Hand-over note: housewares chain, visit to their tableware buyer

The customer wants a round divided serving tray that turns in the middle of the dining table, so that everyone can reach the nuts, fruit, bread or cheese. It joins their wine-and-cheese range and should recall an old cask. It sells at a middle price: cost matters, but it mustn't look cheap. They expect 20,000 a year.

What they need:
- Three equal compartments, with partitions at least 35 mm high. The user must be able to change it to one open tray, at least 380 mm across inside, without tools and in any season.
- At most 520 mm across and 80 mm high over everything, so that plates fit beside it and people can reach over it.
- Up to 5 kg of dry food, possibly all in one compartment.
- It turns either way without a stop. Fully loaded, a push of 4 N at the edge must keep it moving.
- Empty and opened up, it must not tip when someone presses on the edge with 3 kg.
- It is carried to the table full, with two hands. Each hand needs room for four fingers: 95 mm long and 22 mm high. People start lifting on one side, so either side may take the whole weight for a moment, with a jerk.
- At most 3.2 kg empty.

It lives in heated homes, dry in winter and damp in summer. It is wiped with a damp cloth, never soaked. It stands on polished tables and must not slide or scratch. Surfaces that touch food must meet EU Regulation 1935/2004.

The maker is an ordinary housewares firm. It has wood and metal workshops, moulding and finishing lines, and outside suppliers for castings, glass, ceramics, wire goods, textiles and catalogue hardware.

---

### What the tray has to survive

I allow 2.8 kg for the empty tray. With 5 kg of food it weighs 7.8 × 9.81 = 77 N. One side may take all of that with a jerk, so I multiply by 1.5 and design each handle for 120 N upward.

Tipping is worst with the divider out, when about 2.5 kg is left to hold the tray down. An uneven load is milder: the middle of a full compartment lies about 118 mm from the axis.

### A ring and a disc instead of a bowl

The cask look asks for wood. Turning the tray from one glued block 457 mm across and 55 mm high would take 9 litres of timber, most of it cut to chips. It would also go oval as the seasons change. I build a rim round a separate floor instead.

The rim is 457 mm outside, 14 mm thick and 55 mm high. That leaves 429 mm clear inside.

The rim is four quarter segments in acacia, with the grain along the chord. A quarter comes out of a plank about 77 mm wide. A half ring would need 229 mm, and its grain would run straight across the wall at the ends. Eight segments would follow the grain better but double the joints. At a quarter's ends the grain is still 45° off, and glue alone is weak there, so each joint gets two 5 × 30 mm beech dowels.

### A floor that can be glued all round

Solid boards move about 0.2 % of their width per point of moisture. Over six points, a 439 mm floor would move about 5 mm. It would have to float in a loose groove that collects crumbs.

I choose plywood, veneered on both faces in the rim's wood. It hardly moves, so it can be glued all round, and the glue seals the corner.

The floor is 12 mm thick. Its upper 6 mm runs out as a tongue, 5 mm into a groove 6.5 mm deep, and rests on a 6 mm lip. The underside is cut back to 1.2 mm short of the rim. Rim and floor may each be 1 mm off in diameter, which uses up 1.0 mm of that at worst.

The bearing screws set the thickness: they enter 8 mm, and their 8.5 mm pilot holes leave 3.5 mm of wood above. An 18 mm board would add over 0.5 kg and break the mass limit.

### A bearing wide enough not to tip

A plain slip ring with a friction coefficient of 0.25 would need 0.25 × 77 × 140.5 / 228.5 = 12 N at the rim, three times the limit. I use a ball bearing.

Its size follows from the 3 kg press. With eight feet, the tray tips over the line between two of them. To hold 2.5 kg against 3 kg at the rim's edge, that line must lie 125 mm from the axis, which means a foot circle of at least 270 mm. The trade's 12 inch aluminium ring, 305 mm outside, carries its feet on 294 mm.

The inner ring turns with the floor and stands 2 mm higher than the outer one, so the wood clears the ring that stands still. Captive balls keep the rings together when the tray is lifted. Soft push-in feet grip the table. The turntable adds 14 mm of height.

### Handles inside the outline

Handles outside the rim would need at least 25 mm a side for fingers and metal. A press on one would then act 253 mm from the axis and tip the tray at about 2.9 kg. I put them in two notches in the rim, each in the middle of a segment and away from the joints.

Each notch is 28 mm deep and bridged by a steel strip of 13.5 × 3 mm that follows the rim. The strip rises 1.5 mm above it, which leaves 26.5 mm for the fingers. Between the screw heads there is about 110 mm.

Take the strip as a beam on 119 mm, free to turn at its ends, with 120 N spread over an 80 mm hand. The moment is 60 × (59.7 − 20) = 2,380 N·mm. Divided by 20.25 mm³, that gives 118 MPa. I allow 141 MPa, 0.6 of the yield of S235.

Each leg has two 3 × 25 mm screws, so each screw carries 30 N in shear from the lift alone. The strip is curved, so the hand's pull also lies about 7 mm outside the line between the legs. That twist, 120 × 7 = 840 N·mm, has still to be worked out for the legs and screws. The notch's ends are radial, 32° apart. A driver held square to one end therefore passes about 33 mm outside the rim at the other. Parallel ends would put the far one in its way.

### A divider that only lies there

Three fixed partitions would rule out the open tray, and clips would add parts and dirt traps. The divider is one glued unit held down by its own weight, about 250 g. It has three arms 12 mm thick and 43 mm high, housed in a 40 mm hub that the fingers can pinch.

The arms stop 1 mm short of the rim, so the divider drops in at any angle. Their grain runs lengthwise, so they hardly change in length. But at some angles an arm stands right behind a notch, in the way of the fingers.

### The cask's hoop

Two arcs of galvanised strip, 26 × 0.5 mm, run from notch to notch. They are trim and I count on them for no strength. They lie in a recess 0.6 mm deep, so that no hand meets an edge. Each is held by six dome nails and four corner pins.

### Making 20,000 a year

- **Rim segments:** routed from planed plank and drilled in a jig. The groove is open to the inside, so a disc cutter reaches it.
- **Floor:** routed and drilled in one set-up.
- **Hub and arms:** the hub is turned from rod and slotted; the arms are sawn from planed strip and finished on the router.
- **Handles and bands:** 40,000 of each a year justify dies. The handle keeps one thickness and a 2.4 mm inside bend radius, and is powder coated. The band is pierced, parted and rolled from coil that is already galvanised.
- **Wood finish:** a food-safe varnish.
- **Bought:** bearing, feet, screws, nails and dowels, all catalogue sizes.

### Closing the rim round the floor

1. Dowel and glue the segments into two half rings, and close them round the floor's tongue in a fixture that centres it.
2. Slide each handle into its notch from outside and drive its screws.
3. Lay on the bands and nail them.
4. Screw the bearing underneath and press in the feet.
5. Glue the arms into the hub and drop the divider in.

### Against the buyer's list

- **Compartments:** met. Three of 120°, with partitions 43 mm high apart from the rounded corners at the rim.
- **Open tray, no tools, any season:** width met, 429 mm inside; lifting the divider out in a dry winter isn't shown. The 1 mm at the arm ends is 0.94 mm at their edges, and I estimate 0.2 to 1.6 mm over the tolerances, at 10 % moisture. Inside, a quarter is 63 mm deep across the grain, so each point of drying can draw its middle in by 63 × 0.2 % = 0.13 mm. Two points could close the smallest gap. Before release I must work out how far the floor holds the rim back, and shorten the arms if it isn't enough. The same movement strains the rim's glued joints, which need a trial in dry and damp air.
- **Outside size:** met, 461 mm over the nail heads and 70.5 mm high.
- **5 kg in one compartment:** met for tipping, since 118 mm lies inside the 136 mm tipping line. If that compartment lies beside the line of the handles, the hands must hold 49 × 0.118 = 5.8 N·m while carrying. That and the bearing's rating are to be tested.
- **Turning:** endless, met. The 4 N is to be tested. It allows a friction coefficient of 0.085, and the grease's drag is unknown.
- **Tipping:** met. 2.5 × 135.8 / 92.7 = 3.7 kg at the rim's edge. At 3 kg the far feet do unload and rise a little, because the near ones are soft.
- **Finger room:** not met at every angle of the divider. The notch gives 110 × 26.5 mm, but an arm behind its middle leaves only (110 − 12) / 2 = 49 mm on each side.
- **Lifting on one side:** to be tested. The strip passes in bending by the sum above, but the twist, the slotted legs and the screws' hold near end grain need samples.
- **Mass:** met, about 2.8 kg: floor 1.15, rim 0.65, bearing 0.45, divider 0.25, steel and small parts 0.3.
- **Polished tables, damp cloth and food contact:** to be tested, on the feet, the blackened nails, the varnish and the glue.
- **Price:** not costed.

Two weaknesses I accept. At the notches the wall stands only 15 mm above the floor, so loose nuts can't be heaped there. And the divider doesn't seal, so crumbs and seeds pass under it and round its ends.

Still open, and not yet in the model that follows:

- Fixing the divider's angle, so that every arm stands clear of both notches. This holds up release, since a full tray could be lifted with half a grip.
- The length of the arms, once it is known how far the rim draws in when it dries. This holds up release too, since the divider could jam in winter.

design.py (build123d, millimetres) builds the pieces and their assembly, and ends with product, the parts list, where each made piece names the folder of its shop programs. Its other words: bodies: what moves as one, the first standing still; joins: how the copies of a body hold; joints: a tree, each at 0 in the pose drawn; loose: taken away before the rest moves; order: each copy with the way it comes from, and how far; show: about six seconds of the product at work; carries: the load of its use; yearly: how many are made in a year; spec: the ratings, loads, sizes and flows of such a product; turn: leaves its place by turning; tolerances: datums, sizes and fits that matter, by piece.

FILE: design.py
"""Round wooden serving tray on a turntable, with a lift-out divider, two steel handles and a nailed band."""
from math import atan2, degrees

from build123d import *


WOOD = "acacia"
EASE = 1  # radius on the long edges of rim, notches and arms
GLUE_LINE = 0.2  # play in the floor's groove and the hub's slots, closed by a waterproof, gap-filling glue
DIAMETER_TOL = 1  # plus or minus, on the diameters of rim and floor that fit each other
DOWEL_D, DOWEL_L, DOWEL_CHAMFER, DOWEL_DEPTH = 5, 30, 0.8, 16
DOWEL_MEAN_D = DOWEL_D - 0.1

# Rim: four quarter segments; the two on the x axis have a hand notch
RIM_R, RIM_T, RIM_H = 228.5, 14, 55
RIM_RI = RIM_R - RIM_T
SEGMENT_ARC = 90
NOTCH_ARC = 32
NOTCH_H = 28
RIM_DOWEL_ZS = (20, 44)

# Floor: one disc, veneered plank-wise on both faces in the rim's wood; the flush joints of the veneer are undrawn
PANEL = "plywood"  # a core that keeps its size in all seasons, so that glue all round can seal the corner
FLOOR_T, TONGUE_T, TONGUE_L, GROOVE_DEPTH = 12, 6, 5, 6.5  # the tongue lies on the lip of the rim's groove, clear of its bottom
GROOVE_W, LIP_T = TONGUE_T + GLUE_LINE, FLOOR_T - TONGUE_T
SHOULDER_ROOM = DIAMETER_TOL + GLUE_LINE  # the smallest rim closes round the largest floor; the gluing fixture centres them
FLOOR_R, SHOULDER_R = RIM_RI + TONGUE_L, RIM_RI - SHOULDER_ROOM

# Divider: three arms housed in a round hub, flush with the rim
DIVIDER_H, DIVIDER_PLAY, DIVIDER_TURN = RIM_H - FLOOR_T, 1, 90  # the play is that of each arm: any divider drops into any tray
HUB_R, SLOT_R = 20, 12
ARM_COUNT, ARM_T, ARM_CORNER = 3, 12, 2
ARM_CROWN = 1.5  # the end falls back at top and bottom, so that a divider lifted askew cannot jam
ARM_L = RIM_RI - DIVIDER_PLAY - SLOT_R
SLOT_W, TENON_L = ARM_T + GLUE_LINE, 7

# Handle: a strip that follows the rim; its ends are turned down and lie flat on the ends of the notch
HANDLE_W, HANDLE_T, HANDLE_BEND, HANDLE_CORNER, HANDLE_RISE = 13.5, 3, 2.4, 1.5, 1.5
HANDLE_R = RIM_R - HANDLE_W / 2
GRIP_RI, GRIP_RO = HANDLE_R - HANDLE_W / 2, HANDLE_R + HANDLE_W / 2
HANDLE_H, KNEE_R = NOTCH_H + HANDLE_RISE, HANDLE_BEND + HANDLE_T
SCREW_ZS = (6, 16.5)
EYE_W, EYE_L = 3.4, 6  # slots across the legs: the handle slides into the notch's wedge until both legs seat
WAFER_D, WAFER_H = 8, 1.8  # the screws' flat heads
HANDLE_SCREW_D, HANDLE_SCREW_L, HANDLE_SCREW_PITCH = 3, 25, 1.35  # square to the legs, along the middle of the wall
HANDLE_PILOT_D, HANDLE_PILOT_DEPTH = 2.1, 20

# Band: two arcs from notch to notch, with a row of dome nails and a pin in each corner
BAND_W, BAND_T, BAND_CORNER, BAND_SETBACK, BAND_Z = 26, 0.5, 1.5, 3, RIM_H / 2
RECESS_DEPTH, RECESS_PLAY, RECESS_END_R = 0.6, 0.3, 6  # the band is let into the rim, so that no hand meets its edges
BAND_R, RECESS_W = RIM_R - RECESS_DEPTH, BAND_W + 2 * RECESS_PLAY
BAND_ARC = 180 - NOTCH_ARC - 2 * degrees(BAND_SETBACK / BAND_R)
NAIL_COUNT, NAIL_INSET, DOME_D, DOME_H = 6, 9, 9.5, 2
PIN_INSET, PIN_SPACING, PIN_HEAD_D, PIN_HEAD_H = 4, 21, 4, 0.7  # the upper pin passes midway between the handle's screws
NAIL_D, NAIL_L, BAND_HOLE_D, NAIL_PILOT_D, NAIL_PILOT_DEPTH = 1.4, 10, 2.5, 1, 7

# Turntable: a bought 12 inch aluminium ring bearing with captive balls and push-in feet
BEARING_OD, BALL_CIRCLE, BEARING_ID = 305, 281, 257
RING_H, RING_STEP = 8, 2
RING_GAP = 0.4
FOOT_COUNT, FOOT_CIRCLE, FOOT_D, FOOT_H = 8, 294, 11, 4
STEM_D, STEM_L, BARB_D, BARB_TIP_D, BARB_L, BARB_ROOM_D = 5, 3, 6, 4, 3, 7
FIXING_COUNT, FIXING_CIRCLE, FIXING_HOLE_D = 4, 268, 4.5
FIXING_D, FIXING_L, FIXING_PILOT_D, FIXING_PILOT_DEPTH = 3.5, 16, 2.5, 8.5
PAN_D, PAN_H = 6.6, 2.9
TRAY_Z = FOOT_H + RING_STEP + RING_H

UP, DOWN = (0, 0, 1), (0, 0, -1)
ON_BASE = (Align.CENTER, Align.CENTER, Align.MIN)
HANGING = (Align.CENTER, Align.CENTER, Align.MAX)
OUTWARD = (Align.MIN, Align.CENTER, Align.MIN)


def on_band(angle, z):
    """A place in the band's recess, facing out, so many degrees from the middle of the band."""
    return Rot(Z=angle) * Pos(BAND_R, 0, BAND_Z + z) * Rot(Y=90)


def by_notch_end(radius, inset, end=1):
    """A point in plan, so far from one end of the notch (1 or -1) toward its middle."""
    return Vector(radius, -end * inset).rotate(Axis.Z, end * NOTCH_ARC / 2)


# Places of the fastenings, each with z pointing out of its hole
NAIL_ARC = BAND_ARC - 2 * degrees(NAIL_INSET / BAND_R)
PIN_ARC = BAND_ARC - 2 * degrees(PIN_INSET / BAND_R)
NAILS = [on_band(NAIL_ARC * (k / (NAIL_COUNT - 1) - 0.5), 0) for k in range(NAIL_COUNT)]
PINS = [on_band(end * PIN_ARC / 2, side * PIN_SPACING / 2) for end in (-1, 1) for side in (-1, 1)]
RIM_DOWELS = [Rot(Z=end * SEGMENT_ARC / 2) * Pos(RIM_R - RIM_T / 2, 0, z) * Rot(X=-90 * end) for end in (1, -1) for z in RIM_DOWEL_ZS]
SILL = Pos(Z=RIM_H - NOTCH_H)
EYES = [Rot(Z=end * NOTCH_ARC / 2) * Pos(HANDLE_R, 0, z) * Rot(X=90 * end) for end in (1, -1) for z in SCREW_ZS]
HANDLE_PILOTS = [SILL * place for place in EYES]
FIXINGS = [Pos(place.position) * Rot(X=180) for place in PolarLocations(FIXING_CIRCLE / 2, FIXING_COUNT, 45)]
FEET = list(PolarLocations(FOOT_CIRCLE / 2, FOOT_COUNT))
ARMS = list(PolarLocations(SLOT_R, ARM_COUNT))
PLAIN_BANDS, NOTCHED_BANDS = [0], [SEGMENT_ARC, -SEGMENT_ARC]  # from a rim segment's middle to those of the bands on it


def nail_pilots(band_turns):
    """The nails and pins that fall on a rim segment, from bands at these angles to it."""
    places = [Rot(Z=turn) * place for turn in band_turns for place in NAILS + PINS]
    return [p for p in places if abs(degrees(atan2(p.position.Y, p.position.X))) < SEGMENT_ARC / 2]


def rim_segment(band_turns):
    recesses = [CenterArc((0, 0), BAND_R + RECESS_END_R, turn - BAND_ARC / 2, BAND_ARC) for turn in band_turns]
    with BuildPart() as segment:
        with BuildSketch(Plane.XZ.rotated((0, 0, -SEGMENT_ARC / 2))) as section:
            with Locations((RIM_RI, 0)):
                Rectangle(RIM_T, RIM_H, align=Align.MIN)
            fillet(section.vertices(), EASE)
            with Locations((RIM_RI, LIP_T)):  # groove for the floor
                Rectangle(GROOVE_DEPTH, GROOVE_W, align=Align.MIN, mode=Mode.SUBTRACT)
        revolve(axis=Axis.Z, revolution_arc=SEGMENT_ARC)
        with BuildSketch(Plane.XY.offset(BAND_Z)):  # recess for the band
            for recess in recesses:
                SlotArc(recess, 2 * RECESS_END_R)
        extrude(amount=RECESS_W / 2, both=True, mode=Mode.SUBTRACT)
        with Locations(RIM_DOWELS):
            Hole(DOWEL_D / 2, DOWEL_DEPTH)
        with Locations(nail_pilots(band_turns)):
            Hole(NAIL_PILOT_D / 2, NAIL_PILOT_DEPTH)
    return segment.part


def make_plain_rim():
    return rim_segment(PLAIN_BANDS)


def make_notched_rim():
    with BuildPart() as rim:
        add(rim_segment(NOTCHED_BANDS))
        with BuildSketch(SILL):
            Polygon((0, 0), by_notch_end(2 * RIM_R, 0, -1), by_notch_end(2 * RIM_R, 0), align=None)
        extrude(amount=NOTCH_H, mode=Mode.SUBTRACT)
        sill = rim.faces(Select.LAST).filter_by(Axis.Z).sort_by_distance((RIM_R, 0, RIM_H))[0]
        fillet(sill.edges().filter_by(GeomType.CIRCLE), EASE)
        with Locations(HANDLE_PILOTS):
            Hole(HANDLE_PILOT_D / 2, HANDLE_PILOT_DEPTH)
    return rim.part


def make_floor():
    with BuildPart() as floor:
        Cylinder(SHOULDER_R, LIP_T, align=ON_BASE)
        with Locations((0, 0, LIP_T)):  # tongue
            Cylinder(FLOOR_R, TONGUE_T, align=ON_BASE)
        with Locations(FIXINGS):
            Hole(FIXING_PILOT_D / 2, FIXING_PILOT_DEPTH)
    return floor.part


def make_hub():
    with BuildPart() as hub:
        Cylinder(HUB_R, DIVIDER_H, align=ON_BASE)
        with Locations(ARMS):
            Box(HUB_R, SLOT_W, DIVIDER_H, align=OUTWARD, mode=Mode.SUBTRACT)
    return hub.part


def make_arm():
    corner = ARM_L - ARM_CROWN
    with BuildPart() as arm:
        with BuildSketch(Plane.XZ) as side:
            with BuildLine():
                Polyline((corner, DIVIDER_H), (TENON_L, DIVIDER_H), (TENON_L, 0), (corner, 0))
                ThreePointArc((corner, 0), (ARM_L, DIVIDER_H / 2), (corner, DIVIDER_H))
            make_face()
            fillet(side.vertices().group_by(Axis.X)[-1], ARM_CORNER)
        extrude(amount=ARM_T / 2, both=True)
        flanks = arm.faces().filter_by(Axis.Y)
        fillet([edge for edge in flanks.edges() if edge.center().X > 2 * TENON_L], EASE)
        Box(TENON_L, ARM_T, DIVIDER_H, align=OUTWARD)  # the tenon stays square and fills its slot
    return arm.part


def make_handle():
    with BuildPart() as handle:
        with BuildSketch(Plane.YZ.rotated((0, 0, NOTCH_ARC / 2)).offset(HANDLE_R)):  # from the side: a leg and its knee
            with Locations((-KNEE_R, 0)):
                SlotOverall(2 * HANDLE_H, 2 * KNEE_R, rotation=90)
                SlotOverall(2 * (HANDLE_H - HANDLE_T), 2 * HANDLE_BEND, rotation=90, mode=Mode.SUBTRACT)
                Rectangle(HANDLE_H, 2 * HANDLE_H, align=Align.MIN, mode=Mode.INTERSECT)
        extrude(amount=HANDLE_W / 2, both=True)
        fillet(handle.edges().group_by(Axis.Z)[0].sort_by(SortBy.LENGTH)[:2], HANDLE_CORNER)
        mirror(about=Plane.XZ)
        with BuildSketch(Plane.XY.offset(HANDLE_H)):  # from above: the grip, from knee to knee
            with BuildLine():
                for r in (GRIP_RI, GRIP_RO):
                    ThreePointArc(by_notch_end(r, KNEE_R, -1), (r, 0), by_notch_end(r, KNEE_R))
                for end in (1, -1):
                    Line(by_notch_end(GRIP_RI, KNEE_R, end), by_notch_end(GRIP_RO, KNEE_R, end))
            make_face()
        extrude(amount=HANDLE_T, dir=DOWN)
        with BuildSketch(*EYES):
            SlotOverall(EYE_L, EYE_W)
        extrude(amount=HANDLE_T, mode=Mode.SUBTRACT)
    return handle.part


def make_band():
    with BuildPart() as band:
        with BuildSketch(Plane.XZ.rotated((0, 0, -BAND_ARC / 2))):
            with Locations((BAND_R + BAND_T / 2, BAND_Z)):
                Rectangle(BAND_T, BAND_W)
        revolve(axis=Axis.Z, revolution_arc=BAND_ARC)
        fillet(band.edges().group_by(SortBy.LENGTH)[0], BAND_CORNER)
        with Locations(NAILS + PINS):
            Hole(BAND_HOLE_D / 2, 2 * BAND_T)
    return band.part


def make_outer_ring():
    with BuildPart() as ring:
        Cylinder(BEARING_OD / 2, RING_H, align=ON_BASE)
        Hole((BALL_CIRCLE + RING_GAP) / 2)
        with Locations((0, 0, RING_H)), Locations(FEET):
            CounterBoreHole(STEM_D / 2, BARB_ROOM_D / 2, RING_H - STEM_L)
    return ring.part


def make_inner_ring():
    with BuildPart() as ring:
        Cylinder((BALL_CIRCLE - RING_GAP) / 2, RING_H, align=ON_BASE)
        Hole(BEARING_ID / 2)
        with Locations(FIXINGS):
            Hole(FIXING_HOLE_D / 2)
    return ring.part


def make_foot():
    with BuildPart() as foot:
        Cylinder(FOOT_D / 2, FOOT_H, align=HANGING)
        fillet(foot.edges().sort_by(Axis.Z)[0], FOOT_H / 3)
        Cylinder(STEM_D / 2, STEM_L, align=ON_BASE)
        with Locations((0, 0, STEM_L)):
            Cone(BARB_D / 2, BARB_TIP_D / 2, BARB_L, align=ON_BASE)
    return foot.part


def make_dowel():
    with BuildPart() as dowel:
        Cylinder(DOWEL_MEAN_D / 2, DOWEL_L)
        chamfer(dowel.edges().filter_by(GeomType.CIRCLE), DOWEL_CHAMFER)
    return dowel.part


def screw(d, length, head_d, top):
    """Pointed, with a cross recess; the head bears at z = 0."""
    with BuildPart() as body:
        with BuildSketch(Plane.XZ) as half:
            Polygon((0, top), (0, -length), (0.1 * d, -length), (d / 2, 0.8 * d - length), (d / 2, 0), (head_d / 2, 0), (head_d / 2, top), align=None)
            fillet(half.vertices().sort_by_distance((head_d / 2, top))[0], top / 2)
        revolve(axis=Axis.Z)
        with BuildSketch(Plane.XZ, Plane.YZ):
            Polygon((-d / 2, top), (0, top - 0.6 * d), (d / 2, top), align=None)
        extrude(amount=d / 8, both=True, mode=Mode.SUBTRACT)
    return body.part


def make_handle_screw():
    return screw(HANDLE_SCREW_D, HANDLE_SCREW_L, WAFER_D, WAFER_H)


def make_bearing_screw():
    return screw(FIXING_D, FIXING_L, PAN_D, PAN_H)


def nail(head_d, head_h):
    """Round-headed; the head bears at z = 0."""
    with BuildPart() as body:
        with BuildSketch(Plane.XZ):
            with BuildLine():
                Polyline((0, head_h), (0, -NAIL_L), (NAIL_D / 2, NAIL_D - NAIL_L), (NAIL_D / 2, 0), (head_d / 2, 0))
                TangentArc((0, head_h), (head_d / 2, 0), tangent=(1, 0))
            make_face()
        revolve(axis=Axis.Z)
    return body.part


def make_dome_nail():
    return nail(DOME_D, DOME_H)


def make_corner_pin():
    return nail(PIN_HEAD_D, PIN_HEAD_H)


if __name__ == "__main__":
    plain_rim, notched_rim, dowel = make_plain_rim(), make_notched_rim(), make_dowel()
    arm, handle, band, foot = make_arm(), make_handle(), make_band(), make_foot()
    handle_screw, bearing_screw, dome_nail, corner_pin = make_handle_screw(), make_bearing_screw(), make_dome_nail(), make_corner_pin()
    handle_sides = [Pos(Z=TRAY_Z) * Rot(Z=turn) for turn in (0, 180)]
    band_sides = [side * Rot(Z=SEGMENT_ARC) for side in handle_sides]
    stand, turntable = Pos(Z=FOOT_H), Pos(Z=FOOT_H + RING_STEP)
    divider = Pos(Z=TRAY_Z + FLOOR_T) * Rot(Z=DIVIDER_TURN)
    assembly = Compound(children=[
        stand * make_outer_ring(),  # Bearing outer ring-1
        *[stand * place * foot for place in FEET],  # Foot
        turntable * make_inner_ring(),  # Bearing inner ring-1
        *[turntable * place * bearing_screw for place in FIXINGS],  # Bearing screw
        Pos(Z=TRAY_Z) * make_floor(),  # Floor-1
        *[side * notched_rim for side in handle_sides],  # Notched rim segment
        *[side * plain_rim for side in band_sides],  # Plain rim segment
        *[side * place * dowel for side in handle_sides + band_sides for place in RIM_DOWELS[:2]],  # Dowel
        *[side * SILL * handle for side in handle_sides],  # Handle
        *[side * place * Pos(Z=HANDLE_T) * handle_screw for side in handle_sides for place in HANDLE_PILOTS],  # Handle screw
        *[side * band for side in band_sides],  # Band
        *[side * place * Pos(Z=BAND_T) * dome_nail for side in band_sides for place in NAILS],  # Dome nail
        *[side * place * Pos(Z=BAND_T) * corner_pin for side in band_sides for place in PINS],  # Corner pin
        divider * make_hub(),  # Divider hub-1
        *[divider * place * arm for place in ARMS],  # Divider arm
    ])


def copies(piece, *numbers):
    return [f"{piece}-{n}" for n in numbers]


def put(names, way, travel):
    return {"put": names, "from": list(way), "travel": travel}


def driven(piece, turns, places, travel):
    """A step for each fastener, along its own axis."""
    ways = [(Rot(Z=turn) * place).z_axis.direction for turn in turns for place in places]
    return [put(copies(piece, n), way, travel) for n, way in enumerate(ways, 1)]


def heading(angle):
    return Vector(1, 0, 0).rotate(Axis.Z, angle)


def half_ring(n):
    """A notched and a plain segment, dowelled together before they close round the floor."""
    way = heading(180 * n - SEGMENT_ARC / 2)
    return {"group": f"half ring {n}", "steps": [
        {"put": copies("Notched rim segment", n)},
        put(copies("Dowel", 2 * n - 1, 2 * n), way, DOWEL_L),
        put(copies("Plain rim segment", n), way, DOWEL_L)]}


BEARING = f"lazy Susan ring ball bearing 12 in, {BEARING_OD} x {BEARING_ID} x {RING_H + RING_STEP}"
RIM_JOINTS = [(f"Notched rim segment-{n}", f"Plain rim segment-{p}") for n, p in ((1, 1), (2, 2), (2, 1), (1, 2))]
SEGMENTS = copies("Notched rim segment", 1, 2) + copies("Plain rim segment", 1, 2)
DIVIDER = ["Divider hub-1", *copies("Divider arm", *range(1, ARM_COUNT + 1))]
TURNING = {"Floor": 1, "Bearing inner ring": 1, "Bearing screw": FIXING_COUNT, "Notched rim segment": 2, "Plain rim segment": 2,
           "Dowel": 2 * len(RIM_JOINTS), "Handle": 2, "Handle screw": 2 * len(EYES),
           "Band": 2, "Dome nail": 2 * len(NAILS), "Corner pin": 2 * len(PINS)}


def face(x, y, z, within):
    return {"at": [x, y, z], "place": within}


def diameter(radius, z):
    return {"at": [radius, 0, z], "size": [-DIAMETER_TOL, DIAMETER_TOL]}


def bores(places, z=-2):
    return [{"at": (place * Pos(Z=z)).position, "position": 0.2} for place in places]


def rim_tolerances(pilots, *more):
    """From the lip that the floor lies on, and the two glued ends. Diameters hold for four segments clamped to a ring, at 10 % moisture."""
    groove, ends = RIM_RI + TONGUE_L / 2, [heading(end * SEGMENT_ARC / 2) * (RIM_R - RIM_T / 2) + (0, 0, BAND_Z) for end in (1, -1)]
    recess = heading(SEGMENT_ARC / 3) * (RIM_R - RECESS_DEPTH / 2)
    return {"general": "ISO 2768-cL", "datums": [[groove, 0, LIP_T], *ends],
            "features": [face(groove, 0, LIP_T + GROOVE_W, 0.1), diameter(RIM_RI, FLOOR_T + LIP_T), diameter(RIM_RI + GROOVE_DEPTH, LIP_T + GROOVE_W / 2),
                         *[face(recess.X, recess.Y, BAND_Z + side * RECESS_W / 2, 0.2) for side in (1, -1)], *bores(RIM_DOWELS + pilots), *more]}


product = {
    "name": "Lazy Susan serving tray with lift-out divider",
    "yearly": 20000,
    "pieces": {
        "Plain rim segment": {"folder": "plain_rim", "material": WOOD, "finish": WOOD},
        "Notched rim segment": {"folder": "notched_rim", "material": WOOD, "finish": WOOD},
        "Floor": {"folder": "floor", "material": PANEL, "finish": WOOD},
        "Divider hub": {"folder": "hub", "material": WOOD, "finish": WOOD},
        "Divider arm": {"folder": "arm", "material": WOOD, "finish": WOOD},
        "Handle": {"folder": "handle", "material": "mild steel S235", "finish": "black paint"},  # a powder coat
        "Band": {"folder": "band", "material": "galvanised steel DX51D", "finish": "zinc steel"},
        "Bearing outer ring": {"bought": BEARING, "material": "aluminium", "finish": "aluminium"},
        "Bearing inner ring": {"bought": BEARING, "material": "aluminium", "finish": "aluminium"},
        "Foot": {"bought": f"push-in bumper foot {FOOT_D} x {FOOT_H}, barbed, for a {STEM_D} hole and a grip of {STEM_L}", "material": "TPE", "finish": "clear"},
        "Bearing screw": {"bought": f"TAPPING {FIXING_D}x{FIXING_L}", "finish": "zinc steel"},
        "Handle screw": {"bought": f"wafer-head wood screw {HANDLE_SCREW_D} x {HANDLE_SCREW_L}, cross recess", "material": "steel", "finish": "blackened steel",
                         "threads": [{"male": True, "d": HANDLE_SCREW_D, "pitch": -HANDLE_SCREW_PITCH, "from": [0, 0, 0], "to": [0, 0, -HANDLE_SCREW_L]}]},
        "Dowel": {"bought": f"fluted beech dowel {DOWEL_D} x {DOWEL_L}", "material": "beech", "finish": "beech"},
        "Dome nail": {"bought": f"upholstery nail {NAIL_D} x {NAIL_L}, head {DOME_D}", "material": "steel", "finish": "blackened steel"},
        "Corner pin": {"bought": f"round-head nail {NAIL_D} x {NAIL_L}", "material": "steel", "finish": "blackened steel"},
    },
    "bodies": {
        "stand": ["Bearing outer ring-1", *copies("Foot", *range(1, FOOT_COUNT + 1))],
        "tray": [f"{piece}-{n + 1}" for piece, count in TURNING.items() for n in range(count)],
        "divider": DIVIDER,
    },
    "joins": [
        *[[*pair, "glue"] for pair in RIM_JOINTS],
        *[[f"Dowel-{2 * k + n}", name, "glue"] for k, pair in enumerate(RIM_JOINTS) for name in pair for n in (1, 2)],
        *[["Floor-1", rim, "glue"] for rim in SEGMENTS],
        *[[name, "Divider hub-1", "glue"] for name in DIVIDER[1:]],
        *[[f"Foot-{n + 1}", "Bearing outer ring-1", "snap"] for n in range(FOOT_COUNT)],
    ],
    "joints": [
        {"name": "turn", "type": "hinge", "on": "stand", "moves": "tray", "at": [0, 0, TRAY_Z - RING_H / 2], "axis": UP},
        # the divider only lies in the tray: it turns without end and lifts right out
        {"name": "lift", "type": "turn-slide", "on": "tray", "moves": "divider", "at": [0, 0, TRAY_Z + FLOOR_T], "axis": UP,
         "range": {"slide": [0, 100], "turn": [-180, 180]}, "loose": True},
    ],

    "order": [
        {"put": ["Floor-1"]},
        half_ring(1),
        put(["@half ring 1"], heading(45), RIM_R),
        put(copies("Dowel", 5, 6, 7, 8), heading(225), DOWEL_L),
        half_ring(2),
        put(["@half ring 2"], heading(225), RIM_R),
        put(["Handle-1"], heading(0), 30),
        put(["Handle-2"], heading(180), 30),
        *driven("Handle screw", (0, 180), HANDLE_PILOTS, 30),
        put(["Band-1"], heading(90), RIM_R),
        put(["Band-2"], heading(270), RIM_R),
        *driven("Dome nail", (90, 270), NAILS, 15),
        *driven("Corner pin", (90, 270), PINS, 15),
        put(["Bearing inner ring-1", "Bearing outer ring-1"], DOWN, 20),
        put(copies("Bearing screw", *range(1, FIXING_COUNT + 1)), DOWN, 20),
        put(copies("Foot", *range(1, FOOT_COUNT + 1)), DOWN, 10),
        {"group": "divider", "steps": [
            {"put": ["Divider hub-1"]},
            *[put([name], heading(DIVIDER_TURN + k * 360 / ARM_COUNT), 15) for k, name in enumerate(DIVIDER[1:])]]},
        put(["@divider"], UP, 60),
    ],
    "show": [
        {"move": {"turn": 120}, "seconds": 1.5},
        {"move": {"turn": 360}, "seconds": 2},
        {"move": {"lift.slide": 100}, "seconds": 1},
        {"move": {"lift.turn": 120}, "seconds": 0.8},
        {"move": {"lift.slide": 0}, "seconds": 1},
    ],
    "carries": [{"on": ["Floor-1"], "newtons": 50}],
    "tolerances": {
        "Plain rim segment": rim_tolerances(nail_pilots(PLAIN_BANDS)),
        "Notched rim segment": rim_tolerances(nail_pilots(NOTCHED_BANDS) + HANDLE_PILOTS, face(HANDLE_R, 0, RIM_H - NOTCH_H, 0.1),
                                              *[face(*by_notch_end(HANDLE_R, 0, end) + (0, 0, RIM_H - KNEE_R), 0.1) for end in (1, -1)]),
        "Floor": {"general": "ISO 2768-cL", "datums": [[0, 0, FLOOR_T], [SHOULDER_R, 0, LIP_T / 2]],
                  "features": [face(FLOOR_R - TONGUE_L / 2, 0, LIP_T, 0.1), diameter(SHOULDER_R, LIP_T / 2),
                               diameter(FLOOR_R, FLOOR_T - TONGUE_T / 2), *bores(FIXINGS)]},
        "Divider hub": {"general": "ISO 2768-cL", "datums": [[0, 0, 0], [-HUB_R, 0, DIVIDER_H / 2]], "features": [
            face(*(slot * Pos(x, y, DIVIDER_H / 2)).position, within) for slot in ARMS
            for x, y, within in ((0, 0, 0.15), (TENON_L / 2, SLOT_W / 2, 0.05), (TENON_L / 2, -SLOT_W / 2, 0.05))]},
        "Divider arm": {"general": "ISO 2768-cL", "datums": [[ARM_L / 2, 0, 0], [ARM_L / 2, -ARM_T / 2, DIVIDER_H / 2], [ARM_L, 0, DIVIDER_H / 2]],
                        "features": [face(ARM_L / 2, ARM_T / 2, DIVIDER_H / 2, 0.1), face(0, 0, DIVIDER_H / 2, 0.25)]},
        "Handle": {"general": "ISO 2768-mK", "datums": [by_notch_end(HANDLE_R, 0, -1) + (0, 0, HANDLE_T), [HANDLE_R, 0, HANDLE_H]],
                   "features": [face(*by_notch_end(HANDLE_R, 0) + (0, 0, HANDLE_T), 0.55)]},
        "Band": {"general": "ISO 2768-mK", "features": bores(NAILS + PINS, BAND_T / 2)},
    },
    "spec": {
        "size": [2 * RIM_R, 2 * RIM_R, TRAY_Z + RIM_H + HANDLE_RISE],
        "grams": 2800,
        "loads": [*[{"on": name, "newtons": 120, "way": UP} for name in copies("Handle", 1, 2)],
                  {"on": "Plain rim segment-1", "newtons": 30, "way": DOWN, "at": [0, RIM_R - RIM_T / 2, TRAY_Z + RIM_H]}],
    },
}
